We fit O-rings and retainer caps to cable connectors by hand, and too many leave with a twisted or missing ring.
We need an automatic O-ring assembly machine that one standing operator loads and unloads.

1. Volume is 20 machines a year. Aim for a build cost below EUR 40,000 each.
2. Connector: body 20 mm across and 18 high; spigot 17 across, its top 26 above the foot. The ring groove is 2.7 wide, 14 at its root and centred 21 above the foot. The bore is 11 across and 9 deep, eased over its first 3 mm.
3. Rings are NBR, 14 x 2 mm, and go on lightly oiled. Caps are 11 across, 9 high, with a 6.5 bore, and are pressed home with 1,350 N. Both arrive loose in bulk.
4. One finished connector every 12 s, including 4 s for the operator's exchange.
5. Each holding place carries up to 2 kg; ring and cap tools carry 0.1 kg. Fixtures hold the connector within 0.1 mm.
6. Detect an upside-down connector, a blocked bore, and a missing ring or cap.
7. The operator loads 900 to 1,200 mm above the floor, reaching in no more than 300 mm. Moving parts must be out of reach while they run.
8. Floor space is 2,000 mm wide and 2,200 deep, doors shut, including anything that stands out in use. Height is limited to 2,200 mm and mass to 1,000 kg.
9. Supplies: 220 V single phase, 4 kW at most; air at 0.4 to 0.6 MPa.
10. A screen and keyboard within the operator's reach; the keyboard's shelf bears 100 N.
11. A place at the machine to test the finished harness. Its plug takes about 50 N to push in.
12. Parts can be refilled without tools. Mains equipment stays behind locked doors.

**Design reasoning**

**From loose ring to seated cap**

1. **Load cases.** The ring must open from 14 mm to pass a 17 mm spigot. The cap needs 1,350 N straight down. The operator's 4 s leave 8 s for the machine.

2. **A dial with four stops.** Load at the front, fit the ring at the right, set the cap at the rear, press at the left. An in-line machine at 300 mm a station, with a turn-round at each end, takes 6 x 300 = 1,800 mm. Two 60 mm frame posts make that 1,920 of the 2,000 allowed, which leaves too little for the screen. The dial also returns the part to the hand that loaded it. Seats lie on a 280 mm radius, 1,048 mm above the floor. The front one is 170 mm behind the frame's face.

**Stopping 40 kg within a tenth**

3. **Cam indexer.** Two 15 mm aluminium plates, 630 and 640 across, weigh about 26 kg. Inertia is ½ x 26 x 0.32² + 4 x 2 x 0.28², plus 0.3 for the nests: about 2.3 kg m². A 90° modified-sine step in 0.75 s peaks at 5.53 x 1.57 / 0.75² = 15.4 rad/s², so the dial needs 35 N m. The 0.4 kW gearmotor gives 55 N m at 60 rpm. At mid-index the cam's ratio falls to 1.7:1, which leaves 55 x 1.7 x 0.75 = 70 N m.
   A servo with a 3 arcmin planetary gearbox would let the seat wander 280 x 0.00087 = 0.24 mm. A direct-drive table avoids that but strains the cost aim. The cam locks the dial mechanically through 90° of each turn. Eccentric bearing covers shift it by up to 0.13 mm to take out play.

**Pressing on the rim of a turntable**

4. **An anvil under the seat.** 1,350 N at 280 mm would tilt the dial with 378 N m. An air anvil rises 5 mm to meet it instead. Three 63 mm pistons on one rod have 8,723 mm², so they hold 3,490 N at 0.4 MPa. The press drive is limited to 2,030 N.

5. **Servo press.** An 80 mm air cylinder gives 5,027 x 0.4 = 2,011 N at low pressure, but it cannot report depth or stop at a set one. A 1.27 N m servo on a 5 mm lead screw gives 1.27 x 2π x 0.85 / 0.005 = 1,356 N, read by a 5 kN load cell. An 80 x 60 steel column carries it clear of the dial. The acetal nest sees 2,030 / 214 = 9.5 MPa under the connector's foot.

**Opening a ring without twisting it**

6. **Four fingers and a stripper.** A shuttle carries one ring in a square pocket past an oiled wick. Four blades enter the ring and open it to a 23 mm circle. Between the blades it runs straight, 9.2 mm from the axis, and clears the 8.5 mm spigot radius. Two blades would pull it flat onto the spigot. The stripper then pushes it off into the groove.

7. **Caps change hands.** Queued caps touch each other, so the first gripper holds a cap in its bore. It sets the cap down in an 11.2 mm pocket midway. The second gripper takes it from outside in 120° vees, which centre it. The bore camera rides on the same head.

**Axes for the price of air**

8. **Air lifts.** Three servo lifts would each need a motor, drive and cable; the cost aim rules them out. Air lifts stop only at their ends, so rings and caps wait 1,071 mm above the floor, the level at which a cap is lowered on the dial. Each lift moves about 1 kg, or 10 N. The weakest gives 151 mm² x 0.4 = 60 N.

9. **Screw-driven traverses.** The cap side needs 457 mm, from cap pick-up to bore check, and has 470. A 10 mm lead at 3,000 rpm gives 500 mm/s and 680 N. Accelerating under 15 kg at 5 m/s² takes 75 N. Both axes share motor, belt box, saddle and bearing blocks.

**Frame, hood and cables**

10. **Welded base, bolted hood.** 60 x 60 x 4 steel tube carries fifteen pads, faced level after welding, and a 25 mm aluminium deck in two halves. The dial has its own pedestal. The anvil stands 115 mm beyond the pedestal's legs; 2,030 x 115 spread across the 20 mm plate gives about 8 MPa. The hood is 40 mm slotted profile with acrylic and ABS panels.

11. **Lines.** Leads rise through grommets in the deck. The cap head's three lines run in an energy chain of 75 mm radius; the ring head's trunk rolls in a loop on a tray. Valves ride on each head, so one supply hose and one bus lead serve its air tools. A rotary union feeds the dial.

**Making twenty a year**
- Frame: sawn tube and laser-cut plate, welded. Skins and doors are laser-cut, and folded where they need flanges.
- Indexer housing: sand-cast A356 with its oil sump, milled where other parts seat. A simple pattern is the only dedicated mould.
- Deck, dial and beams: routed from 6061-T6 plate. Stands, saddles and nests: milled.
- Shafts, ram, punch and anvil: turned C45.
- Bought: cam set, bearings, servos, slides, grippers, feeders, cameras, controls. When the machine rolls over an uneven floor, three casters may bear it all, 860 / 3 = 287 kg each, so order a grade above that and check that it fits the corner plate and swivels clear of the foot.

**Assembly and service**
1. Weld the base, face the pads and the indexer's seat, then coat. Fit the feet, the wired backplate and the doors.
2. Build the indexer on the bench and turn its covers until the dwell has no play.
3. Bolt on anvil, indexer, deck, dial and feeders. The two dial plates are reamed together and stay a pair.
4. Build each station on the bench, then dowel and bolt it to the deck.
5. Add hood, screen, hatches and curtain.
6. Six interlocked hatches give access to the bowls. Four key-locked doors lead to the mains panel.

**Check against the brief**
- Cost: not costed; the bought parts and shop hours must be priced before release. The cam drive, air lifts and shared axis parts serve it.
- Connector, ring and cap sizes: nests, fingers and pockets are cut to them. Ring fitting is to be tested.
- Pressing force: to be tested. The drive gives 1,356 N. An 8 mm punch face would bear on only 17 mm² round the cap's bore, or 79 MPa. The face is 10.5 mm, for 53 mm² and 25 MPa, or 38 MPa at the drive's limit of 2,030 N.
- Cycle: to be tested. Planned moves are fetch 1.0, grip 1.1, ring 1.5, bore and cap 1.8, index 1.0 = 6.4 s; with loading, 10.4 s.
- Payload 2 kg: met, 35 N m needed against 70. Tools 0.1 kg: met, the weakest lift raises about 11 N with its 60, and at 0.4 MPa the jaws hold 1 N with 2 x 32 x 0.2 = 13 N of friction.
- Fixture 0.1 mm: to be tested. The seat's clearance alone uses 0.05 mm.
- Detection: missed for the fitted ring, the rest to be tested. Vacuum finds an upside-down connector and a camera looks into the bore. Side cameras see the carried ring and cap, but nothing looks at the ring in its groove. A third side camera must look there after the ring station; its place has to be worked out.
- Loading height and reach: met, 1,048 and 170 mm, or 300 at most once the curtain has moved out.
- Guarding: missed. The light curtain's bars stand from 687 to 1,228 mm above the floor, and the bay is open above and below it. It also stands only 130 mm from the dial's rim; at a hand speed of 2 m/s that allows 65 ms to stop. Fixed panels must close the bay all round the curtain, which must move out to suit the measured stopping time. The 300 mm reach allows 130 mm more, so 130 ms in all for a curtain that detects a 14 mm finger, and less for a coarser one; a dial that needs longer must index more slowly, within the cycle's spare 1.6 s.
- Floor space: met, 1,820 wide with the screen swung aside and about 1,925 deep with it swung out. Height: met, 1,968. Mass: met, 860 kg.
- Power: met. Drives 13.4 A, feeders 1.6 and controls 1.2 make 16.2 A, or 3.6 kW. Air: met for the anvil and lifts at 0.4 MPa; the spreader, stripper and vacuum ejectors are to be tested there.
- Screen and keyboard: reach met, the keyboard about 360 mm to the operator's right when swung out. Shelf: bracket 100 x 217 / 529 = 41 MPa, where S235 yields at 235; arm and hood post to be tested.
- Harness test: missed for the reach, the 50 N push to be tested. The sockets lie 126 mm to the left of the bay's left post, behind the window, an awkward reach that gets up to 130 mm deeper once the curtain has moved out. The stand must move to where the operator reaches it straight on; that place isn't worked out yet.
- Refilling: met, the hatches have finger holes and open by hand against a 15 N magnet. Locked mains: met. The hatches are interlocked but have no locks, so the 220 V feeder controller hangs on the panel behind the locked doors. Only closed motors and feeder drives take 220 V outside it.
- Weak spot: one M8 screw in the press's foot may carry 2,030 x 250 / 82 = 6.2 kN, so the foot's four are tightened to 25 N m with a torque wrench. Each then clamps with about 25 / (0.2 x 0.008) = 15,600 N.
- Still to be drawn: the model that follows doesn't have the third side camera, the curtain's new place, the fixed panels round it, the test stand's new place or a caster chosen for its load. I won't release it without them.

design.py (build123d, millimetres) builds the pieces and their assembly, and ends with product, the parts list, where each made piece names the folder of its shop programs. Its other words: bodies: what moves as one, the first standing still; joins: how the copies of a body hold; joints: a tree, each at 0 in the pose drawn; stops: copies that meet at the end of a range; couples: gears, screws, belts and cables; cables: drawn only; order: each copy with the way it comes from, and how far; show: about six seconds of the product at work; yearly: how many are made in a year; spec: the ratings, loads, sizes and flows of such a product; drives: what moves each axis; tools: tool points with their payload; tolerances: datums, sizes and fits that matter, by piece. Part 1 of 8:

FILE: design.py
"""O-ring assembly machine with a four-stop rotary table."""

import math
from functools import cache
from typing import NamedTuple

from build123d import *


# ---------------------------------------------------------------- Screws and hole patterns

PITCH = {3: 0.5, 4: 0.7, 5: 0.8, 6: 1.0, 8: 1.25, 10: 1.5, 12: 1.75, 16: 2.0}
TAP_DRILL = {3: 2.5, 4: 3.3, 5: 4.2, 6: 5.0, 8: 6.8, 10: 8.5, 12: 10.2, 16: 14.0}
CLEARANCE = {3: 3.4, 4: 4.5, 5: 5.5, 6: 6.6, 8: 9.0, 10: 11.0}
COUNTERBORE = {3: 6.5, 4: 8.25, 5: 9.5, 6: 11.0, 8: 14.5, 10: 17.5}
CAP_HEAD = {3: (5.5, 2.5), 4: (7, 3), 5: (8.5, 4), 6: (10, 5), 8: (13, 6), 10: (16, 8)}  # ISO 4762: head, key
BUTTON_HEAD = {3: (5.7, 1.65, 2), 4: (7.6, 2.2, 2.5), 5: (9.5, 2.75, 3), 6: (10.5, 3.3, 4)}  # ISO 7380: head, height, key
WAYS = {"+X": (1, 0, 0), "-X": (-1, 0, 0), "+Y": (0, 1, 0), "-Y": (0, -1, 0), "+Z": (0, 0, 1), "-Z": (0, 0, -1)}
LEAD_IN, BEARING_GRIP, BUSH_GRIP, SEAL_GRIP = 0.5, 0.02, 0.04, 0.2
EDGE_BREAK = 0.3  # on the cut edges that a hand meets
DOWEL, DOWEL_TIGHT, DOWEL_FREE, DOWEL_DEPTH, DOWEL_DRILL = (6, 18), 5.98, 6.02, 11, 5.8


class Bolts(NamedTuple):
    """A group of screws. Each seat lies on the tapped face, with its z toward the head; grip is what the screw clamps."""

    seats: list
    d: float
    length: float
    grip: float
    head: str = "Screw"

    def at(self, *places):
        return self._replace(seats=[place * seat for place in places for seat in self.seats])

    def within(self, place):
        return self.at(place.inverse())

    @property
    def name(self):
        return f"{self.head} M{self.d}x{self.length}"

    @property
    def depth(self):
        return math.ceil(self.length - self.grip + 1.5 * PITCH[self.d])


def seats(way, level, points):
    """Places on the face at that level; a point is the two other coordinates, in the order x, y, z."""
    k = "XYZ".index(way[1])
    return [Plane(origin=(*p[:k], level, *p[k:]), z_dir=WAYS[way]).location for p in points]


def cap(d, length, grip, way, level, points):
    return Bolts(seats(way, level, points), d, length, grip)


def button(d, length, grip, way, level, points):
    return Bolts(seats(way, level, points), d, length, grip, "Button screw")


def grid(us, vs):
    return [(u, v) for u in us for v in vs]


def both(half, middle=0):
    return (middle - half, middle + half)


def ring(circle, count, first=0, middle=(0, 0)):
    turns = [math.radians(first + 360 * k / count) for k in range(count)]
    return [(middle[0] + circle / 2 * math.cos(t), middle[1] + circle / 2 * math.sin(t)) for t in turns]


def mid(span):
    return sum(span) / 2


def pin_pair(a, b):
    """The places of a round dowel and of the diamond pin that goes with it, with x along the line between them."""
    return [Plane(seat.position, x_dir=b.position - a.position, z_dir=seat.z_axis.direction).location for seat in (a, b)]


# ---------------------------------------------------------------- The work: a connector gets an O-ring on its spigot and a cap in its bore.

RING = (14, 2)  # O-ring of NBR, 70 Shore A: bore and cord
RING_D = RING[0] + 2 * RING[1]
CONNECTOR_BODY, SPIGOT, GROOVE_Z, GROOVE_W = (20, 18), (17, 26), 21, 2.7  # diameter and height; the groove's root is the ring's bore
CAP, CAP_LEAD = (6.5, 11, 9), 3  # bore, outside, height; it drops so far into the connector before it is pressed

# ---------------------------------------------------------------- Base frame

LENGTH, DEPTH = 1650, 1300
TUBE, TUBE_WALL, TUBE_CORNER = 60, 4, 6
POST_X, POST_Y = (LENGTH - TUBE) / 2, (DEPTH - TUBE) / 2
INSIDE_X, INSIDE_Y = LENGTH / 2 - TUBE, DEPTH / 2 - TUBE
FRAME_BOTTOM, FRAME_TOP = 145, 850
SILL, LINTEL = FRAME_BOTTOM + TUBE, FRAME_TOP - TUBE
LOW_RAIL, HIGH_RAIL = FRAME_BOTTOM + TUBE / 2, FRAME_TOP - TUBE / 2
BAY, BAY_BACK = (-280, 385), 280
BAY_POST_X = (BAY[0] - TUBE / 2, BAY[1] + TUBE / 2)
INNER_POST_Y, SIDE_POST_Y, MIDDLE_RAIL_Y = -190, -95, BAY_BACK + TUBE / 2
LEFT_OPENING, RIGHT_OPENING = INSIDE_X + BAY[0] - TUBE, INSIDE_X - BAY[1] - TUBE
WIDE_OPENING = INSIDE_Y - SIDE_POST_Y - TUBE / 2
SKIN, SKIN_INSET = 1.5, 6
CORNERS = [Pos(sx * POST_X, sy * POST_Y) * Rot(0, 0, turn) for sx, sy, turn in ((-1, -1, 0), (1, -1, 90), (1, 1, 180), (-1, 1, 270))]
CORNER_PLATE, CORNER_PLATE_T = (135, 200), 20
FOOT_LEVEL = FRAME_BOTTOM - CORNER_PLATE_T
FOOT_STEM, FOOT_PAD = 16, 88
CASTER_PLATE, CASTER_WHEEL, CASTER_DROP, CASTER_TRAIL = 70, 75, 53, 32
CASTER_AT = (48, 131)  # so far behind the foot that wheel and pedal swivel past it
CORNER_PLATES = [Pos(0, 0, FOOT_LEVEL) * corner * (Pos(0, 0, CORNER_PLATE_T) * Rot(180, 0, -90) if k % 2 else Pos()) for k, corner in enumerate(CORNERS)]
CASTERS = [Pos(sx * (POST_X - CASTER_AT[0]), sy * (POST_Y - CASTER_AT[1]), FOOT_LEVEL) * Rot(0, 0, 90 + 90 * sx) for sx, sy in ((-1, -1), (1, -1), (1, 1), (-1, 1))]
CASTER_BOLTS = cap(8, 16, 4, "-Z", 0, grid(both(26), both(26)))
PAD, PAD_HOLES = (105, TUBE, 12), both(27)
PAD_X = LENGTH / 2 - PAD[0] / 2
DECK_T, DECK_SPLIT = 25, mid(BAY)
DECK = FRAME_TOP + PAD[2] + DECK_T
PADS = [Pos(x, y, FRAME_TOP) for x, y in (*grid(both(PAD_X), both(POST_Y)), (BAY[0] - PAD[0] / 2, -POST_Y), (BAY[1] + PAD[0] / 2, -POST_Y),
                                          *grid((*BAY_POST_X, DECK_SPLIT), [MIDDLE_RAIL_Y]), (DECK_SPLIT, POST_Y))]
BAY_PAD_Y, PRESS_PAD_Y = -200, -10  # at both sides of the dial, and under the press's column
PADS += [Pos(x, y, FRAME_TOP) * Rot(0, 0, 90) for x, y in (*grid(both(POST_X), [SIDE_POST_Y]), *grid(BAY_POST_X, [BAY_PAD_Y]), (BAY_POST_X[0], PRESS_PAD_Y))]
PINNED_PADS = {"Left": (6, 4), "Right": (7, 5)}  # each half of the deck is dowelled at both ends of the bay
DECK_PINS = {side: [PADS[k] * Pos(0, 0, PAD[2]) for k in pads] for side, pads in PINNED_PADS.items()}
DECK_BOLTS = cap(8, 25, 16, "+Z", PAD[2], grid(PAD_HOLES, [0]))
FLOOR_SLOT = ((0, 48), (-575, -125))
PARTITION_Y = BAY_BACK + 10
CABLE_WINDOWS, CABLE_WINDOW, CABLE_LEVEL = (-450, 200, 590), (155, 49), 755
AIR_INLET_AT, AIR_INLET_D = (-438, 720), 20
LINER_HOLE_AT, GROMMET = (-570, 635), 12  # for the light curtain's cable
LINER_X = (BAY[0] - SKIN_INSET - SKIN / 2, BAY[1] + SKIN_INSET + SKIN / 2)
WELD_BUSH = (6, 9, 12)  # thread, outside, length: where the tube's wall is too thin to tap
EARTH_BOLT = cap(6, 12, 2, "+Y", BAY_BACK + TUBE, [(-730, LOW_RAIL)])
DECK_EARTH_BOLTS = [cap(6, 12, EARTH_BOLT.grip, "-Z", DECK - DECK_T, [(x, 480)]) for x in both(250)]

# The dial's pedestal
DIAL_X, DIAL_Y = 50, -200
LEG_X, LEG_Y = both(135, DIAL_X), both(105, DIAL_Y)
PEDESTAL_D, PEDESTAL_T, PEDESTAL_TOP, CROSSBAR_LEVEL = 560, 20, 751, 467
PEDESTAL = Pos(DIAL_X, DIAL_Y, PEDESTAL_TOP)
SEAT_SINK, SEAT_MARGIN, SEAT_CORNER = 1, 5, 12  # the indexer's seat and the deck's pads are milled and reamed after welding
PEDESTAL_TIE = ((BAY[0] - 50, -170), (INNER_POST_Y + TUBE / 2, INNER_POST_Y + TUBE / 2 + PEDESTAL_T), (PEDESTAL_TOP, LINTEL))  # it closes the press's force between pedestal and frame

# Doors: the origin is on the pivot, at half height; the door reaches along +x and faces -y.
DOOR_GAP, DOOR_FLANGE, DOOR_PIVOT, DOOR_SWING = 3, 22, (15, 11), 120
DOOR_LEVEL, DOOR_HALF = (SILL + LINTEL) / 2, (LINTEL - SILL) / 2
PIVOT_IN = DOOR_GAP + DOOR_PIVOT[0]
PIVOT_X, PIVOT_Y = LENGTH / 2 - DOOR_PIVOT[1], DEPTH / 2 - DOOR_PIVOT[1]
PIVOT_D, PIVOT_HOLE, PIVOT_SHOULDER, PIVOT_THREAD = 8, 8.3, 6, 11  # shoulder screw
PULL, PULL_POCKET, PULL_FROM_EDGE, PULL_SCREWS = (60, 97, 3), (25, 63, 14), 51, both(53)
PULL_WINDOW, PULL_OFFSET = (31, 69), 4
CATCH_FROM_EDGE, CATCH_SET_BACK = 70, TUBE / 2 - DOOR_PIVOT[1]
CATCH_BOLTS = cap(4, 16, 10, "-Z", 0, grid(both(15), [CATCH_SET_BACK]))
# name: pivot x, pivot y, the way it faces, hand, opening
DOORS = {"left door": (PIVOT_IN - INSIDE_X, -PIVOT_Y, 0, 1, LEFT_OPENING), "right door": (INSIDE_X - PIVOT_IN, -PIVOT_Y, 0, -1, RIGHT_OPENING),
         "left side door": (-PIVOT_X, INSIDE_Y - PIVOT_IN, -90, 1, WIDE_OPENING), "right side door": (PIVOT_X, INSIDE_Y - PIVOT_IN, 90, -1, WIDE_OPENING),
         "right rear door": (INSIDE_X - PIVOT_IN, PIVOT_Y, 180, 1, WIDE_OPENING), "left rear door": (PIVOT_IN - INSIDE_X, PIVOT_Y, 180, -1, WIDE_OPENING)}
DOOR_AT = {name: Pos(x, y, DOOR_LEVEL) * Rot(0, 0, turn) * Rot(0, 90 - 90 * hand, 0) for name, (x, y, turn, hand, _) in DOORS.items()}
PULL_AT = {name: DOOR_AT[name] * Pos(opening - DOOR_GAP - PIVOT_IN - PULL_FROM_EDGE, -DOOR_PIVOT[1]) for name, (*_, opening) in DOORS.items()}
CATCH_AT = {name: Pos(x, y, LINTEL) * Rot(0, 0, turn) * Pos(hand * (opening - PIVOT_IN - CATCH_FROM_EDGE), 0) for name, (x, y, turn, hand, opening) in DOORS.items()}
LOW_PIVOTS = [Pos(x, y, SILL) for x, y, *_ in DOORS.values()]
HIGH_PIVOTS = [Pos(x, y, LINTEL) * Rot(180, 0, 0) for x, y, *_ in DOORS.values()]
POST_STUD, DOOR_STUD, STUD_L = seats("+X", -PIVOT_IN, [(32, 0)])[0], seats("+Y", SKIN - DOOR_PIVOT[1], [(35, 0)])[0], 12  # the ends of a door's earth strap

# Key locks on the four doors that lead to the 220 V panel: the origin is on the door's face, z outward; the tongue lies behind the jamb.
LOCK_D, LOCK_GRIP, LOCK_SQUARE, LOCK_TURN, LOCK_FROM_EDGE, LOCK_LEVEL, TONGUE = 20, TUBE + 0.5, 8, 90, 25, 90, (45, 20, 4)
LOCK = Plane((WIDE_OPENING - DOOR_GAP - PIVOT_IN - LOCK_FROM_EDGE, -DOOR_PIVOT[1], LOCK_LEVEL), x_dir=(1, 0, 0), z_dir=(0, -1, 0)).location
LOCK_AT = {name: DOOR_AT[name] * LOCK for name, (*_, opening) in DOORS.items() if opening == WIDE_OPENING}
TONGUE_BOLT = button(5, 12, TONGUE[2], "-Z", -LOCK_GRIP, [(0, 0)])

# The air unit hangs under its inlet, behind the right front door, away from the 220 V panel: z points out of its bracket.
AIR_UNIT, AIR_BRACKET_T = (110, 170, 80), 4
AIR_UNIT_AT = Plane((POST_X - 10, AIR_INLET_AT[0], 550), x_dir=(0, -1, 0), z_dir=(-1, 0, 0)).location
AIR_BRACKET = ((-60, INSIDE_Y + AIR_INLET_AT[0]), both(105))

# Rear panel: the origin is in the middle of its outer face, z outward.
REAR_PANEL_W = 2 * (INSIDE_X - WIDE_OPENING)
REAR = Plane((0, DEPTH / 2 - SKIN_INSET, DOOR_LEVEL), x_dir=(-1, 0, 0), z_dir=(0, 1, 0)).location
FAN_Y, FAN_SIZE, ISOLATOR_Y, GLAND_Y, VENT_ROWS, VENT = 185, 120, 30, -70, range(-250, -129, 15), (150, 6)
FAN_BOLTS = button(4, 10, SKIN, "+Z", -SKIN, grid(both(52.5), both(52.5, FAN_Y)))
ISOLATOR_BOLTS = button(4, 10, SKIN, "+Z", -SKIN, grid(both(24), both(24, ISOLATOR_Y)))

# Button box: the origin is in the middle of its open back.
BOX, BOX_AT = (350, 50, 60), Pos(563, -DEPTH / 2, 822)
BUTTON_X, BUTTON_HOLE = [-110 + 63 * k for k in range(5)], 22.5  # IEC 60947-5-1, 22 mm
LUG, LUG_X = (20, 30, 30), (mid(BUTTON_X[:2]), mid(BUTTON_X[3:]))
LUG_BOLTS = button(4, 10, SKIN, "-Z", 0, [(0, -20)])
LUGS = [Pos(x, 0, SKIN - BOX[2] / 2) for x in LUG_X]
BOX_CABLE_X, BOX_CABLE_D = mid(BUTTON_X[1:3]), 14

# Light curtain: the origin is on the bay post's face, the bay toward +x.
CURTAIN_LEVEL, CURTAIN_X, CURTAIN_Y, CURTAIN_Z = 800, (16, 52), (-45, -15), (-113, 428)
CURTAIN_BRACKET_T, CURTAIN_BRACKET_H, CURTAIN_BRACKET_TAIL = 5, 90, 22
CURTAIN_AT = [Pos(BAY[0], -POST_Y, CURTAIN_LEVEL), Pos(BAY[1], -POST_Y, CURTAIN_LEVEL) * Rot(0, 180, 0)]
CURTAIN_BARS = [Pos(BAY[0] + mid(CURTAIN_X), mid(CURTAIN_Y) - POST_Y, CURTAIN_LEVEL), Pos(BAY[1] - mid(CURTAIN_X), mid(CURTAIN_Y) - POST_Y, CURTAIN_LEVEL) * Rot(0, 0, 180)]
CURTAIN_POST_BOLTS = button(4, 10, CURTAIN_BRACKET_T, "+X", 0, grid([8], both(30)))
CURTAIN_BAR_BOLTS = button(5, 12, CURTAIN_BRACKET_T, "+Y", CURTAIN_Y[1], grid([mid(CURTAIN_X)], both(30)))

# ---------------------------------------------------------------- Hood

PROFILE, SLOT, SLOT_LIP, SLOT_ROOM, SLOT_FLOOR, SLOT_DEPTH, PROFILE_PORTS = 40, 8.2, 4, 20, 13.2, 11.5, 15  # 40 series, slot 8
HOOD_X, HOOD_Y, HOOD_TOP = 792, 618, 1965
HOOD_RAIL, HOOD_POST = HOOD_TOP - PROFILE / 2, HOOD_TOP - PROFILE - DECK
HOOD_BAY_X, TWIN = (-308, 405), both(PROFILE / 2)
PANE_T, PANE_IN = 6, 8  # fixed panels lie in soft glazing strips, 3.5 short of each slot's floor
HATCH_T, SLOT_NUT = 8, (-6, 2.5)
HOOD_CORNERS = [Pos(x, y, DECK) * Rot(0, 0, 180 * (y > 0)) for x, y in grid(both(HOOD_X), both(HOOD_Y))]
HOOD_POSTS = [Pos(x, y, DECK) for x, y in (*grid(HOOD_BAY_X, [-HOOD_Y]), *grid(both(HOOD_X), TWIN), *grid(TWIN, [HOOD_Y]))]
WINDOWS = {side: (Pos(mid(xs), -HOOD_Y, DECK), xs[1] - xs[0]) for side, xs in (("Left", (-HOOD_X, HOOD_BAY_X[0])), ("Right", (HOOD_BAY_X[1], HOOD_X)))}  # place, and its posts' pitch
ROOFS, ROOF_OPENING = [Pos(0, y, HOOD_RAIL) for y in both(HOOD_Y / 2)], (2 * HOOD_X - PROFILE, HOOD_Y - PROFILE)
HOOD_CORNER_BOLTS = button(6, 55, PROFILE, "+Z", HOOD_POST, grid(both(PROFILE_PORTS), [-PROFILE_PORTS]))
HOOD_END_BOLT = cap(8, 45, PROFILE - SLOT_DEPTH, "+Z", 0, [(0, 0)])
HOOD_BRACKET, HOOD_BRACKET_WALL = 38, 6
HOOD_BRACKETS = [Pos(x, y, DECK) * Rot(0, 0, turn) * Pos(0, PROFILE / 2) for x, y, turn in
                 ((HOOD_BAY_X[0], -HOOD_Y, 0), (HOOD_BAY_X[1], -HOOD_Y, 0), (-HOOD_X, TWIN[1], -90), (HOOD_X, TWIN[1], 90), (TWIN[0], HOOD_Y, 180))]
BRACKET_POST_BOLT = cap(8, 16, HOOD_BRACKET_WALL + SLOT_LIP, "+Y", -SLOT_LIP, [(0, 25)])
BRACKET_DECK_BOLT = cap(8, 20, HOOD_BRACKET_WALL, "+Z", 0, [(0, 25)])
CORNER_PIN, CORNER_PIN_HOLE = (4.96, 24), 4.9  # a spring pin of 5, as fitted, stands in a port of each corner post
CORNER_PINS = seats("+Z", DECK, grid(both(HOOD_X - PROFILE_PORTS), both(HOOD_Y - PROFILE_PORTS)))

# Hatches in the hood's sides and back: the origin is on the pivot, on the deck; the hatch faces -y.
HATCH_PIVOT, HATCH_GAP, HATCH_SWING, HATCH_SHOULDER, HATCH_WASHER = 50, 4, 141, 25, (6.4, 17, 3)
HATCH_BLOCK, HATCH_PLAY, FINGER_HOLE, STRIKER = (both(30), both(8), (0, 20)), 2, (22, 45, 70), (30, 1.5, 18)
HATCH_BLOCK_Z = (HATCH_WASHER[2], HOOD_POST - HATCH_WASHER[2] - HATCH_PLAY - HATCH_BLOCK[2][1])
HATCH_BOLTS = button(4, 20, HATCH_T, "-Y", HATCH_BLOCK[1][0], grid(both(20), [mid(HATCH_BLOCK[2])]))
SIDE_OPENING, REAR_OPENING = HOOD_Y - TWIN[1] - PROFILE, HOOD_X - TWIN[1] - PROFILE
HATCH_X, HATCH_Y = HOOD_X - PROFILE / 2 - HATCH_PIVOT, (-PROFILE - HATCH_PIVOT, HOOD_Y - PROFILE / 2 - HATCH_PIVOT)
# name: pivot x, pivot y, the way it faces, hand, opening
HATCHES = {"left front hatch": (-HOOD_X, HATCH_Y[0], -90, 1, SIDE_OPENING), "left hatch": (-HOOD_X, HATCH_Y[1], -90, 1, SIDE_OPENING),
           "right front hatch": (HOOD_X, HATCH_Y[0], 90, -1, SIDE_OPENING), "right hatch": (HOOD_X, HATCH_Y[1], 90, -1, SIDE_OPENING),
           "left rear hatch": (-HATCH_X, HOOD_Y, 180, -1, REAR_OPENING), "right rear hatch": (HATCH_X, HOOD_Y, 180, 1, REAR_OPENING)}
HATCH_AT = {name: Pos(x, y, DECK) * Rot(0, 0, turn) for name, (x, y, turn, *_) in HATCHES.items()}
HATCH_HEADS = [place * Pos(0, 0, HOOD_POST) * Rot(180, 0, 0) for place in HATCH_AT.values()]
HATCH_LEAVES = [HATCH_AT[name] * Pos(0, HATCH_BLOCK[1][0] - HATCH_T / 2) * Rot(0, 0, 90 - 90 * hand) for name, (*_, hand, _) in HATCHES.items()]
HATCH_STOPS = [HATCH_AT[name] * Pos(hand * (opening - HATCH_PIVOT), 0, HOOD_POST / 2) * Rot(0, 90 + 90 * hand, 0) for name, (*_, hand, opening) in HATCHES.items()]
HATCH_CATCH_AT = {name: HATCH_AT[name] * Pos(hand * (opening - HATCH_PIVOT - CATCH_FROM_EDGE), HATCH_BLOCK[1][0] + STRIKER[1] + DOOR_PIVOT[1] - SKIN) * Rot(0, 180, 0)
                  for name, (*_, hand, opening) in HATCHES.items()}
HATCH_PIVOT_THREADS = Bolts(list(HATCH_AT.values()), 6, PIVOT_THREAD, HATCH_WASHER[2])

# Monitor arm: the origin is on the front face of the right bay post.
ARM = Pos(HOOD_BAY_X[1], -HOOD_Y - PROFILE / 2, 1346)
ARM_PLATE = ((-17, 101), (-10, 0), both(63))
ARM_PIVOT, ARM_SWING = (62, -44), 60
ARM_PLATE_BOLTS = cap(8, 16, 6 + SLOT_LIP, "-Y", SLOT_LIP, grid([0], both(40)))
ARM_MOUNT_BOLTS = cap(5, 16, 8, "-Y", ARM_PLATE[1][0], grid(both(27, ARM_PIVOT[0]), (-50, 5)))
# The console: the origin is on the back of the monitor, level with the tray's underside.
CONSOLE = Pos(750, -760, 1303)
CONSOLE_T, CONSOLE_W, CONSOLE_TOP, CONSOLE_KNEE, CONSOLE_HEEL, CONSOLE_TOE = 5, 127, 380, 95, 25, -130
CONSOLE_WINDOW, CONSOLE_WINDOW_Z = (61, 60), 179
MONITOR, MONITOR_Z, SCREEN = (420, 45, 250), 314, (352, 184)
TRAY, TRAY_AT, TRAY_T, TRAY_LIP = (482, 200), (-10, -92), 3, 15
VESA_BOLTS = cap(4, 14, CONSOLE_T, "+Y", 0, grid(both(50), both(50, MONITOR_Z)))  # VESA 100
CONSOLE_BOLTS = button(5, 12, CONSOLE_T, "-Y", CONSOLE_T, grid(both(28), (114, 132)))
TRAY_BOLTS = button(4, 8, TRAY_T, "+Z", 0, grid(both(45), (-12, -30)))
KEYBOARD_AT, MOUSE_AT = (-77, -105), (152, -110)
WINDOW_HOLE_AT = (545, 1381)  # for the monitor's cable, behind the arm

# ---------------------------------------------------------------- Cam indexer: the origin is on the output axis, under the housing

INDEXER_BASE = ((-90, 90), (-175, 120), (-25, 0))
INDEXER = Pos(DIAL_X, DIAL_Y, PEDESTAL_TOP - SEAT_SINK - INDEXER_BASE[2][0])
STOPS, ROLLERS, CAM_DWELL, CAM_TURN = 4, 8, 90, -163  # the cam's turn counts from the middle of its dwell


def turret_turn(cam_turn):
    """One turn of the cam is one index: the turret rests through the dwell, and moves by the modified sine law."""
    steps, turn = divmod(cam_turn - CAM_DWELL / 2, 360)
    t = math.pi * min(1, turn / (360 - CAM_DWELL))
    wave = 2 - 9 / 4 * math.sin((math.pi + 4 * t) / 3) if 1 / 8 < t / math.pi < 7 / 8 else 4 * round(t / math.pi) - math.sin(4 * t) / 4
    return 360 / STOPS * (steps + (t + wave) / (4 + math.pi))


DIAL_TURN = 270 + turret_turn(CAM_TURN)
HOUSING = ((-90, 90), (-143, 90), (0, 175))
HOUSING_PAD, HOUSING_PAD_Y = 43, -145
RECESS_X, RECESS_Y, RECESS_Z, RECESS_R = 58, (-123, 70), (27, 149), 9
SUMP, SUMP_CORNER, SUMP_H, SUMP_DRAFT = [(-45, -133), (45, -133), (62, -40), (62, 60), (-62, 60), (-62, -40)], 14, 142, 1.5
SUMP_GROOVE, SUMP_GROOVE_H, SUMP_CORD = (3, 7), 2.3, 3  # from the sump's edge; for an O-ring
CENTRES, CAM_LEVEL = 80, 88
CAM_D, CAM_HALF, CAM_BORE, CAM_KEY = 90, 32, 36, (10, 8, 40)
TURRET_D, TURRET_H, TURRET_BORE, ROLLER_D, ROLLER_SPAN = 80, 30, 45, 16, (41, 53)
RING_BEARING, RING_BEARING_Z = (80, 165, 22), 168  # crossed roller bearing RU124
RING_BEARING_TOP = RING_BEARING_Z + RING_BEARING[2]
RING_BEARING_SEAT = RING_BEARING[1] + 0.08  # the eccentric covers set the centres once its screws are tight
OUTPUT_SEAL, OUTPUT_SEAL_Z = (80, 100, 10), 155
INPUT_BEARING, INPUT_BEARING_X, INPUT_SEAL = (25, 47, 15), 56, (22, 47, 7)  # tapered roller bearing 32005
COVER_SHIM_T = 1.5  # under each cover's flange, lapped to preload the bearings by 0.03
COVER_SPIGOT, COVER_D, COVER_X, COVER_RING_X = 56, 80, (54, 80, 90), (73.5, 76.5)
COVER_THROW, COVER_SWING, COVER_CIRCLE = 0.5, 15, 67  # turning both eccentric covers shifts the cam by up to 0.13, until its rib is tight between two rollers
FLANGE_TOP, DIAL_SPIGOT = 205, 50
TURRET_Z = both(TURRET_H / 2, CAM_LEVEL)
OUTPUT_SHAFT = (TURRET_Z[0] + 1, [(TURRET_BORE - 0.02, TURRET_Z[1]), (RING_BEARING[0], RING_BEARING_TOP), (116, FLANGE_TOP), (DIAL_SPIGOT - 0.04, FLANGE_TOP + 10)])
INPUT_END, INPUT_KEY, INPUT_KEY_X, LOCK_THREAD, LOCK_THREAD_X = 20, (6, 6, 40), 132, (35, 1.5), (34.5, 44)
INPUT_JOURNAL, JOURNAL_END, INPUT_SHOULDER = INPUT_BEARING[0] + BEARING_GRIP, INPUT_BEARING_X + INPUT_BEARING[2], 32.6  # the cones pass over the seals' tracks with play
INPUT_SHAFT = (-137, [(INPUT_END - 0.02, -COVER_X[2] - 2), (INPUT_SEAL[0], -JOURNAL_END), (INPUT_JOURNAL, -INPUT_BEARING_X), (INPUT_SHOULDER, -LOCK_THREAD_X[1]), (LOCK_THREAD[0], -LOCK_THREAD_X[0]),
                      (INPUT_SHOULDER, 1 - CAM_HALF), (CAM_BORE - 0.02, CAM_HALF - 1), (INPUT_SHOULDER, LOCK_THREAD_X[0]), (LOCK_THREAD[0], LOCK_THREAD_X[1]), (INPUT_SHOULDER, INPUT_BEARING_X),
                      (INPUT_JOURNAL, JOURNAL_END), (INPUT_SEAL[0], COVER_X[2] + 2), (INPUT_END - 0.02, 160)])
INPUT_COVER = (COVER_X[0], [(COVER_SPIGOT - 0.04, COVER_RING_X[0]), (COVER_SPIGOT - 3.2, COVER_RING_X[1]), (COVER_SPIGOT - 0.04, COVER_X[1]), (COVER_D, COVER_X[2])])
CUP_SEAT, CUP_SHOULDER = INPUT_BEARING[1] - BEARING_GRIP, 41  # a drift reaches the cup's back through the shoulder
TIMING_CAM, TIMING_HOLE, TIMING_SCREW_X = (-126, [(36, -112), (88, -100), (36, -COVER_X[2] - 2)]), (15, 34), -119
# The input's frame has z along the shaft, to the right, and x toward the turret.
INPUT = Plane((0, -CENTRES, CAM_LEVEL), x_dir=(0, 1, 0), z_dir=(1, 0, 0)).location
INPUT_TURNED, OUTPUT = INDEXER * INPUT * Rot(0, 0, CAM_TURN), INDEXER * Rot(0, 0, DIAL_TURN)
SHAFT_ENDS = [INPUT * Rot(0, turn, 0) for turn in (0, 180)]
COVERS = [end * Pos(0, -COVER_THROW) for end in SHAFT_ENDS]
COVER_BOLTS = cap(5, 16, 4.5 + COVER_SHIM_T, "+Z", COVER_X[1] - COVER_SHIM_T, ring(COVER_CIRCLE, 4, 45))
GEARMOTOR_BOLTS = cap(6, 25, 14, "+Z", HOUSING[0][1], grid(both(34), both(46)))
OUTER_RING_BOLTS = cap(5, 25, 16.5, "+Z", RING_BEARING_Z, ring(148, 10, 18))
INNER_RING_BOLTS = cap(5, 20, 9.5, "+Z", RING_BEARING_TOP, ring(97, 10, 18))
TURRET_BOLTS = cap(6, 40, TURRET_H, "-Z", TURRET_Z[1], ring(62, 4))
TURRET_PIN, TURRET_PIN_FLOAT = seats("-Z", TURRET_Z[1], ring(62, 1, 45)), 0.5  # the spigot centres the turret, and a dowel in a radial slot clocks it
HOUSING_BOLTS = cap(8, 30, 16, "-Z", 0, grid(both(75), (-128, -10, 75)))
INDEXER_BOLTS = cap(10, 30, 14, "+Z", INDEXER_BASE[2][0], grid(both(70), (-160, 105)))
HOUSING_PINS, INDEXER_PINS = seats("+Z", 0, [(-78, -70), (78, 35)]), seats("+Z", INDEXER_BASE[2][0], [(-45, -160), (45, 105)])
OIL_PLUGS = Bolts(seats("+Y", HOUSING[1][1], grid([0], (14, CAM_LEVEL, 120))), 16, 16, 0)  # drain, sight glass and filler; the rollers and the input bearings dip in the oil

# ---------------------------------------------------------------- Dial: the origin is on its underside, a nest along +x

DIAL = OUTPUT * Pos(0, 0, FLANGE_TOP)
DIAL_D, TOOL_PLATE_D, DIAL_T, TOOL_PLATE_HOLE, SEAT_CIRCLE = 630, 640, 15, 84, 280
DIAL_TOP = 2 * DIAL_T
DIAL_BOLTS = cap(8, 30, DIAL_T, "+Z", 0, ring(66, 6))
DIAL_PIN = seats("+Z", 0, ring(72, 1, 30))
TOOL_PLATE_BOLTS = cap(8, 20, 6.5, "+Z", DIAL_T, ring(400, 4, 45))
TOOL_PLATE_PINS = seats("+Z", DIAL_T, ring(500, 2, 45))  # reamed through both layers, with the tool plate trued to the dial's bore and screwed down
NESTS = [Rot(0, 0, 360 * k / STOPS) * Pos(SEAT_CIRCLE, 0, DIAL_TOP) for k in range(STOPS)]
NEST_BASE = ((-116, 36), both(36), (0, 10))
NEST_INSERT, NEST_SEAT, NEST_SEAT_Z, NEST_SLOT, NEST_SLOT_Z = ((-30, 26), both(24), (10, 56)), CONNECTOR_BODY[0] + 0.1, 56 - CONNECTOR_BODY[1], 8.6, 42
SUCTION_D, SUCTION_Z = 3.5, 20
SEAT_LEAD_IN = 1.5
SUCTION_GROOVE = (18.2, 4, 1)  # the body's foot covers it and the spigot's rim can't, so a connector that is upside down gives no vacuum
SEAT_LEVEL = DIAL.position.Z + DIAL_TOP + NEST_SEAT_Z
NEST_POST_X, NEST_POST = -100, (NEST_BASE[2][1], [(28, 62), (22, 68)])
EJECTOR = ((-76, -36), both(18), (10, 30))
NEST_BOLTS = cap(6, 20, NEST_BASE[2][1], "+Z", 0, grid([-56], both(28)))
NEST_PINS = seats("+Z", 0, [(-88, 27), (0, -30)])
INSERT_BOLTS = cap(4, 16, 5.5, "-Z", NEST_BASE[2][1], grid([-20], both(15)) + [(17, 15)])
INSERT_PINS = seats("+Z", NEST_BASE[2][1], [(17, -15), (-8, 17)])
NEST_POST_BOLT = cap(6, 16, 3.5, "-Z", NEST_BASE[2][1], [(NEST_POST_X, 0)])
EJECTOR_BOLTS = cap(3, 25, 17, "+Z", NEST_BASE[2][1], [(-70, -11), (-42, 11)])
TABLE_D, TABLE_T, TABLE_LEG = 116, 8, 50
TABLE_Z = DIAL_TOP + TABLE_LEG
TABLE_LEGS = Bolts(seats("+Z", DIAL_TOP, ring(100, 4, 20)), 5, 8, 0)
TABLE_BOLTS = button(5, 16, TABLE_T, "+Z", TABLE_Z, ring(100, 4, 20))
UNION_D, UNION_FOOT, UNION_H, UNION_NECK, UNION_LUG_Z = 48, TABLE_Z + TABLE_T, 159, (24, 23), 135
UNION_BOLTS = cap(4, 12, TABLE_T, "-Z", UNION_FOOT, ring(36, 4))
UNION = Pos(DIAL_X, DIAL_Y, DIAL.position.Z + UNION_FOOT)
MANIFOLD_AT, DIAL_IO_AT = Rot(0, 0, -DIAL_TURN) * Pos(-12, -88, DIAL_TOP), Rot(0, 0, -DIAL_TURN) * Pos(-92, 10, DIAL_TOP)
DIAL_BOX_BOLTS = cap(4, 12, 4, "+Z", 0, grid([0], both(24)))

# ---------------------------------------------------------------- Belt drive of a ball screw
# The origin is on the screw's axis, under the belt box; the motor lies toward -x.

BELT_BOX_HALF, BELT_BOX_H, BELT_BOX_FLOOR, BELT_BOX_WALL, BELT_BOX_CORNER, LID_T = 36, 38, 9, 5, 8, 3
PRESS_BOX, AXIS_BOX, PRESS_CENTRES, AXIS_CENTRES = (-128, 36), (-152, 76), 80, 110
PULLEY_TEETH, BELT_PITCH, BELT_W, BELT_T, PULLEY_Z = 20, 5, 15, 2, (10, 31)  # HTD 5M
PULLEY_D = PULLEY_TEETH * BELT_PITCH / math.pi - 1.14
SCREW_D, SCREW_JOURNAL, SCREW_END, MOTOR_SHAFT, SHAFT_TIP = 16, 12, 10, 14, 30
THRUST_BEARING, TAIL_BEARING, LOCK_NUT_ROOM = (12, 28, 16), (10, 26, 8), 24
THRUST_SHIM = (22, 27.8, 0.5)  # chosen to stand 0.03 proud of the seat, so that the belt box clamps the outer rings
THRUST_SEAT = THRUST_BEARING[2] + THRUST_SHIM[2]
TAIL_SEAT, TAIL_JOURNAL = TAIL_BEARING[1] + 0.02, TAIL_BEARING[0] + 0.005  # the tail bearing floats in its seat, and sits on k5
CIRCLIP = (9.6, 13.2, 1)  # DIN 471 for 10
NUT_D, NUT_L, NUT_FLANGE, NUT_CIRCLE = 28, 32, (48, 40, 10), 38  # DIN 69051 nut for a 16 screw
PRESS_LEAD, AXIS_LEAD = 5, 10
MOTOR, MOTOR_PILOT, PRESS_MOTOR_L, AXIS_MOTOR_L = 60, 50, 106, 144  # servo flange 60, pilot 50, bolt circle 70
MOTOR_FLANGE, BELT_TAKE_UP, NUT_BAR = 8, 2, (60, 10, 8)  # the motor slides in slots to tension its belt
MOTOR_BOLTS = cap(5, 25, MOTOR_FLANGE + BELT_BOX_FLOOR, "-Z", BELT_BOX_FLOOR, ring(70, 4, 45))
NUT_BARS = [Pos(0, y, BELT_BOX_FLOOR) for y in both(MOTOR_BOLTS.seats[0].position.Y)]
NUT_BOLTS = cap(5, 20, NUT_FLANGE[2], "+Z", 0, ring(NUT_CIRCLE, 4, 45))
PULLEY_BOLT = button(5, 12, 2.5, "+Z", SHAFT_TIP, [(0, 0)])
PULLEY_KEY, PULLEY_KEY_Z = {MOTOR_SHAFT: (5, 5, 14), SCREW_END: (3, 3, 14)}, 20  # DIN 6885 A


def lid_bolts(box):
    return button(3, 10, LID_T, "+Z", BELT_BOX_H, grid((box[0] + 4, box[1] - 4), both(BELT_BOX_HALF - 4)))


# ---------------------------------------------------------------- Press: the origin is on the ram's axis, on top of the press plate

PRESS = Pos(DIAL_X - SEAT_CIRCLE, DIAL_Y, 1303)
PRESS_RANGE = (-72, 30)
PRESS_PLATE_T, PRESS_PAD, PRESS_THROAT = 16, (60, 44), 31
NECK_T, NECK_Y = 25, 48  # a second plate under the press plate, from the column to the guide rods
PRESS_COLUMN = ((-110, -30), (155, 215), (DECK + 20 - PRESS.position.Z, -PRESS_PLATE_T - NECK_T))
PRESS_FOOT = ((-155, -10), (150, 250), (DECK - PRESS.position.Z, PRESS_COLUMN[2][0]))
NOSE, NOSE_H, PRESS_TUBE, PRESS_BORE, PRESS_TUBE_TOP, PRESS_HEAD_TOP, TIE = 60, 27, 64, 52, 227, 259, 25
TUBE_GROOVE, TUBE_GROOVE_X = (2, 1), 9
PILOT_SEAT, PILOT_D, PILOT_H = 54, 53.97, 3  # nose and head centre in the tube's ends
PRESS_TUBE_FOOT = NOSE_H - PILOT_H
RAM_BUSH, ROD_BUSH = (25, 28, 25), (8, 12, 16)
GUIDE_PLATE, GUIDE_RODS, GUIDE_ROD_L = (both(58), both(40), (-80, -66)), grid(both(50), both(31)), 150
RAM_Z, RAM_TOP = -47, 139
RAM = (RAM_Z - 4, [(RAM_BUSH[0] - 0.05, RAM_TOP - 40), (50, RAM_TOP)])
RAM_BORE = (-3, [(18, RAM_TOP - NUT_L - 2), (NUT_D + 0.05, RAM_TOP)])
COUPLING, COUPLING_BORE = (GUIDE_PLATE[2][1], [(38, RAM_Z)]), (GUIDE_PLATE[2][1], [(CLEARANCE[8], RAM[0]), (RAM_BUSH[0] + 0.05, RAM_Z)])
CELL_Z, PRESS_SCREW_L = -124, 227
PUNCH = (-183, [(11.5, CELL_Z - 4), (26, CELL_Z), (7.96, CELL_Z + 4)])
NAME_PLATE = (both(25), (-PRESS_TUBE / 2 - 2, -PRESS_TUBE / 2), (PRESS_TUBE_TOP + 1, PRESS_HEAD_TOP - 1))
PRESS_DRIVE = PRESS * Pos(0, 0, PRESS_HEAD_TOP)
COLUMN_POINTS = grid(both(25, mid(PRESS_COLUMN[0])), both(18, mid(PRESS_COLUMN[1])))
COLUMN_TOP_BOLTS = cap(10, 60, PRESS_PLATE_T + NECK_T, "+Z", PRESS_COLUMN[2][1], COLUMN_POINTS)
NECK_BOLTS = cap(10, 40, NECK_T, "-Z", -PRESS_PLATE_T, [(-48, 64), (28, 64), (-68, 115), (0, 115)])
COLUMN_FOOT_BOLTS = cap(10, 30, 9.5, "-Z", PRESS_COLUMN[2][0], COLUMN_POINTS)
PRESS_FOOT_BOLTS = cap(8, 35, 20, "+Z", PRESS_FOOT[2][0], [(-135, 168), (-135, 232), (-60, 236), (-22, 236)])
PRESS_PINS = seats("+Z", PRESS_FOOT[2][0], [(-135, 200), (-20, 210)])
NOSE_BOLTS = cap(5, 50, PRESS_TUBE_FOOT + 10.5, "-Z", PRESS_TUBE_FOOT, grid(both(TIE), both(TIE)))
PRESS_HEAD_BOLTS = cap(5, 50, PRESS_HEAD_TOP - PRESS_TUBE_TOP + 3.5, "+Z", PRESS_TUBE_TOP, grid(both(TIE), both(TIE)))
NAME_PLATE_BOLTS = button(3, 6, 2, "-Y", NAME_PLATE[1][1], grid(both(14), [mid(NAME_PLATE[2])]))
RAM_BOLT = cap(8, 35, RAM[0] - GUIDE_PLATE[2][0] - 8.5, "-Z", RAM[0], [(0, 0)])
GUIDE_ROD_BOLTS = cap(4, 20, 9.5, "-Z", GUIDE_PLATE[2][1], GUIDE_RODS)
CELL_BOLTS = cap(5, 16, 8.5, "+Z", GUIDE_PLATE[2][0], grid(both(25), [0]))
PUNCH_BOLTS = cap(3, 10, 4, "-Z", CELL_Z, grid(both(9), [0]))

# The anvil under the press: the origin is on the ram's axis, on the pedestal plate.
BACKUP = Pos(DIAL_X - SEAT_CIRCLE, DIAL_Y, PEDESTAL_TOP)
BACKUP_BASE, BACKUP_RISER = ((-38, 150), (-130, 36), (0, 20)), (both(36), both(36), (20, 61))
BACKUP_CYLINDER, BACKUP_CYLINDER_TOP, ANVIL_Z, ANVIL_LIFT = 77, 174, 190, 5
ANVIL_PISTONS = [(z, z + 14) for z in (82, 112, 142)]  # three on one rod
ANVIL_SHIM = (8.4, 20, 1)  # peeled until the raised anvil just meets the dial
ANVIL = (ANVIL_Z, [(34, 205), (46, DIAL.position.Z - PEDESTAL_TOP - ANVIL_LIFT)])
BACKUP_PLATE, AMPLIFIER = ((-16, 39), (-142, -130), (2, 184)), ((-14, 27), (-160, -142), (74, 147))
SENSOR_ROD_AT, SENSOR_ROD_D, SENSOR_ROD_Z = (90, -100), 12, (-62, 192)
SENSOR_ARM, STOP_SENSOR_X = ((42, 100), both(10, SENSOR_ROD_AT[1]), (SENSOR_ROD_Z[1], 200)), 54
STOP_HOLE, STOP_HOLES = 18, [Rot(0, 0, 360 * k / STOPS) * Pos(STOP_SENSOR_X - SEAT_CIRCLE, SENSOR_ROD_AT[1]) for k in range(STOPS)]  # one stands over the sensor at each stop
DWELL_BRACKET_X, DWELL_BRACKET_T, DWELL_BRACKET_W, DWELL_BRACKET_FOOT = 142, 3, 30, 46
DWELL_SENSOR_AT = (TIMING_HOLE[1] - CENTRES, INDEXER.position.Z + CAM_LEVEL - PEDESTAL_TOP)
SENSING_GAP = 1.5  # the factor 1 switches are sure of aluminium up to 3.2
BACKUP_BOLTS = cap(8, 25, 11.5, "+Z", 0, [(60, 20), (130, 20), (60, -70), (130, -105)])
RISER_BOLTS = cap(8, 65, BACKUP_RISER[2][1] - 8.5, "-Z", BACKUP_RISER[2][1], grid(both(27), both(27)))
ANVIL_BOLT = cap(8, 35, 23, "+Z", ANVIL_Z - ANVIL_SHIM[2], [(0, 0)])
BACKUP_PLATE_BOLTS = cap(5, 16, 6.5, "-Y", BACKUP_BASE[1][0], grid(both(16, mid(BACKUP_PLATE[0])), [11]))
AMPLIFIER_BOLTS = cap(3, 25, 14, "-Y", BACKUP_PLATE[1][0], grid([mid(AMPLIFIER[0]) + 6], both(30, mid(AMPLIFIER[2]))))
SENSOR_ROD_SCREW = Bolts(seats("-Y", BACKUP_BASE[1][0], [(SENSOR_ROD_AT[0], 10)]), 6, 25, 0)
SENSOR_ARM_BOLT = cap(5, 16, 8, "+Z", SENSOR_ROD_Z[1], [SENSOR_ROD_AT])
DWELL_BRACKET_BOLTS = cap(4, 12, DWELL_BRACKET_T, "+Z", BACKUP_BASE[2][1], grid((106, 122), [DWELL_SENSOR_AT[0]]))

# ---------------------------------------------------------------- Linear axes
# The origin is at the motor's end of the beam, on its face, level with the screw; the saddle rides on the -y side.

BEAM_H, BEAM_T, SCREW_Y = 112, 20, -22
TRANSFER, TRANSFER_L, TRANSFER_RAIL, TRANSFER_AT, TRANSFER_RANGE = Pos(-745, 216, 1243), 685, 640, 490, (-360, 110)
TRAVERSE, TRAVERSE_L, TRAVERSE_RAIL, TRAVERSE_AT, TRAVERSE_RANGE = Pos(744, -296, 1298) * Rot(0, 0, 180), 537, 520, 462, (0, 372)
RAIL, RAIL_Z, RAIL_PITCH, RAIL_END = 15, both(37), 60, 20  # profile rail, size 15
GUIDE_BLOCK, GUIDE_BLOCK_HOLES = (61, 28, 34), both(13)
BLOCK_HALF, BLOCK_Y, BEARING_BLOCK_L, TAIL_BLOCK_L = 28, -45, 30, 25
COVER_T, COVER_H = 1.5, 80
SADDLE_HALF, SADDLE_Y, SADDLE_EAR, SADDLE_BOSS = 40, (-53, -42, -GUIDE_BLOCK[1], -4), 42, 19
ALONG_SCREW = Plane((0, SCREW_Y, 0), x_dir=(0, 0, 1), z_dir=(-1, 0, 0)).location
AXES = {"transfer": (TRANSFER, TRANSFER_L, TRANSFER_RAIL, TRANSFER_AT), "traverse": (TRAVERSE, TRAVERSE_L, TRAVERSE_RAIL, TRAVERSE_AT)}
SADDLES = {name: place * Pos(at, 0) for name, (place, _, _, at) in AXES.items()}
TAILS = {name: place * Pos(length, 0) for name, (place, length, _, _) in AXES.items()}
# name: place, centre distance, belt box, lead, place of the nut's flange
DRIVES = {"press": (PRESS_DRIVE, PRESS_CENTRES, PRESS_BOX, PRESS_LEAD, PRESS * Pos(0, 0, RAM_TOP)),
          **{name: (place * ALONG_SCREW, AXIS_CENTRES, AXIS_BOX, AXIS_LEAD, SADDLES[name] * Pos(-SADDLE_HALF, 0) * ALONG_SCREW) for name, (place, *_) in AXES.items()}}
MOTORS = {name: place * Pos(-centres, 0) for name, (place, centres, *_) in DRIVES.items()}
AXIS_BOX_BOLTS = cap(5, 12, 3.5, "+Z", 0, grid(both(21), both(14)))
BEARING_BLOCK_BOLTS = cap(5, 25, 14.5, "+Y", 0, grid([22], both(21)))
TAIL_BLOCK_BOLTS = cap(5, 25, 14.5, "+Y", 0, grid([-TAIL_BLOCK_L / 2], both(21)))

BEARING_BLOCK_PINS, TAIL_BLOCK_PINS = [seats("-Y", 0, grid([bolts.seats[0].position.X], both(11.5))) for bolts in (BEARING_BLOCK_BOLTS, TAIL_BLOCK_BOLTS)]
RAIL_PIN_END, RAIL_PIN_PROUD = 100, 3  # the lower rail is set down on two dowels, which the guide block passes over
COVER_BOLTS_MOTOR = button(4, 8, COVER_T, "-Y", BLOCK_Y, grid([22], both(21)))
COVER_BOLTS_TAIL = button(4, 8, COVER_T, "-Y", BLOCK_Y, grid([-TAIL_BLOCK_L / 2], both(21)))
SADDLE_BOLTS = cap(4, 12, 7.5, "-Y", SADDLE_Y[2], grid(GUIDE_BLOCK_HOLES, [z + dz for z in RAIL_Z for dz in GUIDE_BLOCK_HOLES]))
EAR_BOLTS = cap(6, 16, 5.5, "-Y", SADDLE_Y[0], grid(both(30), both(49)))
BUFFER_D, SHORT_BUFFER, LONG_BUFFER, STOP_ROD, BUFFER_AT = 10, 10, 20, 40, (SCREW_Y, 18.5)
HEAD_BUFFER = Bolts(seats("+X", BEARING_BLOCK_L, [BUFFER_AT]), 5, 8, 0)
TAIL_BUFFER = Bolts(seats("-X", -TAIL_BLOCK_L, [BUFFER_AT]), 5, 8, 0)
SWITCH_RAIL, SWITCH_RAIL_X = (172, 12, 12), 100
SWITCH_RAILS = [Pos(SWITCH_RAIL_X, SWITCH_RAIL[1] / 2, 0) * Rot(0, turn, 0) * Pos(0, 0, BEAM_H / 2) for turn in (0, 180)]
SWITCH_RAIL_BOLTS = cap(4, 16, 7.5, "+Z", 0, grid(both(78), [0]))
SWITCH_RAIL_HOLES = Bolts(seats("-Y", -SWITCH_RAIL[1] / 2, grid((-64, -36, 0, 36, 64), [SWITCH_RAIL[2] / 2])), 3, 8, 0)
SWITCH_X = (18, -18)  # home and overtravel
FLAG_T, FLAG_X, FLAG_Y, FLAG_TOP = 2, (-50, SADDLE_HALF), -10, 76  # it passes 2 from the switches
FLAG_BOLTS = button(4, 10, FLAG_T, "+Z", BEAM_H / 2, grid(both(22), [mid(SADDLE_Y[1:3])]))
SWITCH_BOLTS = cap(3, 12, 7, "+Z", SWITCH_RAIL[2], grid(both(7), [0]))


def rail_start(length, rail):
    return (length - rail) / 2


def rail_bolts(rail):
    return cap(4, 20, 9.5, "-Y", 0, grid(range(RAIL_END, rail, RAIL_PITCH), [0]))


def rail_places(length, rail):
    return [Pos(rail_start(length, rail), 0, z) for z in RAIL_Z]


def rail_pins(length):
    return seats("-Y", DOWEL[1] / 2 - RAIL_PIN_PROUD, grid((RAIL_PIN_END, length - RAIL_PIN_END), [RAIL_Z[0] - (RAIL + DOWEL[0]) / 2]))


def block_pins(length):
    return BEARING_BLOCK_PINS + [Pos(length, 0) * pin for pin in TAIL_BLOCK_PINS]


# The transfer's two posts: the origin is on the deck, in the middle of each post's width, at the beam's back.
TRANSFER_POST, TRANSFER_FOOT = (both(20), (0, 60), (16, 428)), (both(25), (-35, 95), (0, 16))
TRANSFER_POSTS = [Pos(x, TRANSFER.position.Y + BEAM_T, DECK) for x in (-580, -80)]
POST_CRANK, POST_CRANK_Z = 32, 296  # the right post stands back below the beam, where the cross slide passes
TRANSFER_FEET = [post * Pos(0, crank) for post, crank in zip(TRANSFER_POSTS, (0, POST_CRANK))]
TRANSFER_PIN = Pos(16, 80)
TRANSFER_POST_BOLTS = cap(6, 60, 50, "+Y", 0, grid([-8], both(20, TRANSFER.position.Z - DECK)) + [(-8, TRANSFER.position.Z - DECK + 49)])
TRANSFER_FOOT_BOLTS = cap(8, 25, 7.5, "-Z", TRANSFER_FOOT[2][1], grid([0], (14, 46)))
TRANSFER_DECK_BOLTS = cap(8, 30, TRANSFER_FOOT[2][1], "+Z", 0, grid([0], (-20, 80)))
CHAIN_SHELF = ((-785, -60), (236, 280), (DECK + TRANSFER_POST[2][1], DECK + TRANSFER_POST[2][1] + 6))
CHAIN_SHELF_BOLTS = cap(4, 12, 2, "+Z", TRANSFER_POST[2][1], grid([0], (10, 34)))
CHAIN_Y, CHAIN_H, CHAIN_R, CHAIN_ENDS, CHAIN_LOOP_X = (238, 278), 34, 75, (-760, -240), -177
CHAIN_AT, CHAIN_LOOP_H, CHAIN_WALL, CHAIN_PLUG = Pos(0, 0, CHAIN_SHELF[2][1]), 30, 1.5, (-750, mid(CHAIN_Y))
CHAIN_LANES, CHAIN_DROP = (-8, 0, 8), -200  # three lines lie side by side in the chain, and leave it downward
CHAIN_LOW = CHAIN_SHELF[2][1] + CHAIN_H / 2
CHAIN_HIGH = CHAIN_LOW + 2 * CHAIN_R
CHAIN_FIXED_BOLTS = cap(4, 8, 3, "+Z", CHAIN_SHELF[2][1], grid([CHAIN_ENDS[0] - 19], both(9, mid(CHAIN_Y))))
CHAIN_MOVING_BOLTS = cap(4, 8, 3, "+Z", CHAIN_HIGH - CHAIN_LOOP_H / 2, grid([CHAIN_ENDS[1] - 26], both(9, mid(CHAIN_Y))))

# The traverse's two pillars: the origin is on the deck, in the middle of each pillar's width, at the beam's back.
PILLAR, PILLAR_FOOT = (both(42), (-20, 0), (25, 467)), (both(45), (-110, 10), (0, 25))
GUSSET_T, GUSSET_FOOT, GUSSET_TOP, GUSSET_TIP = 20, 70, 400, 10
PILLARS = [Pos(x, TRAVERSE.position.Y - BEAM_T, DECK) for x in (482, 714)]
PILLAR_BOLTS = cap(6, 25, 13.5, "-Y", 0, grid(both(23), both(48, TRAVERSE.position.Z - DECK)))
PILLAR_FOOT_BOLTS = cap(8, 35, 16.5, "-Z", PILLAR_FOOT[2][1], grid(both(28), [mid(PILLAR[1])]))
GUSSET_FOOT_BOLTS = cap(8, 35, 16.5, "-Z", PILLAR_FOOT[2][1], grid([0], (-40, -72)))
GUSSET_BOLTS = cap(6, 25, 13.5, "+Y", PILLAR[1][0], grid([0], (120, 280)))
PILLAR_DECK_BOLTS = cap(8, 30, 16, "+Z", 0, grid(both(29), (-42, -94)))
PILLAR_PIN = Pos(0, -100)

# ---------------------------------------------------------------- Heads

# Air slide: the origin is on the tool's axis, under its end plate when that is drawn in; its back is toward +y.
# An air lift stops only at its two ends, so each tool is at its working level when its lift is right out.
SLIDE_BACK, SLIDE_HALF, SLIDE_BODY, SLIDE_STROKE = 33, 22, (11, 95), 50
SLIDE_BOLTS = cap(5, 16, 6.5, "+Y", SLIDE_BACK, grid(both(12), (25, 75)))
GUIDED_BODY = (53, 152)
PICK_RANGE, PLACE_RANGE, RING_RANGE = [(-down, SLIDE_STROKE - down) for down in (20, 10, 9)]
GUIDED_BOLTS = cap(5, 16, 6.5, "+Y", SLIDE_BACK, grid(both(12), (64, 116)))
# Gripper: the origin is in the middle of its top; the jaws move along x.
GRIPPER, JAW_X, JAW_Z, JAW_STROKE = (both(21), both(15), (-70, 0)), (10, 22), (-96, -80.2), 5
PINION_D, SPREADER_PINION_D, PINION_PIN, RACK_Z = 5, 14, 3, (-77, -72)
GRIPPER_PLATE, HANGER_Y = (both(21), both(28), (0, 12)), both(20.5)
GRIPPER_BOLTS = cap(4, 16, 7.5, "+Z", 0, grid(both(13), [0]))
HANGER_BOLTS = cap(5, 20, GRIPPER_PLATE[2][1], "-Z", GRIPPER_PLATE[2][1], grid([0], HANGER_Y))
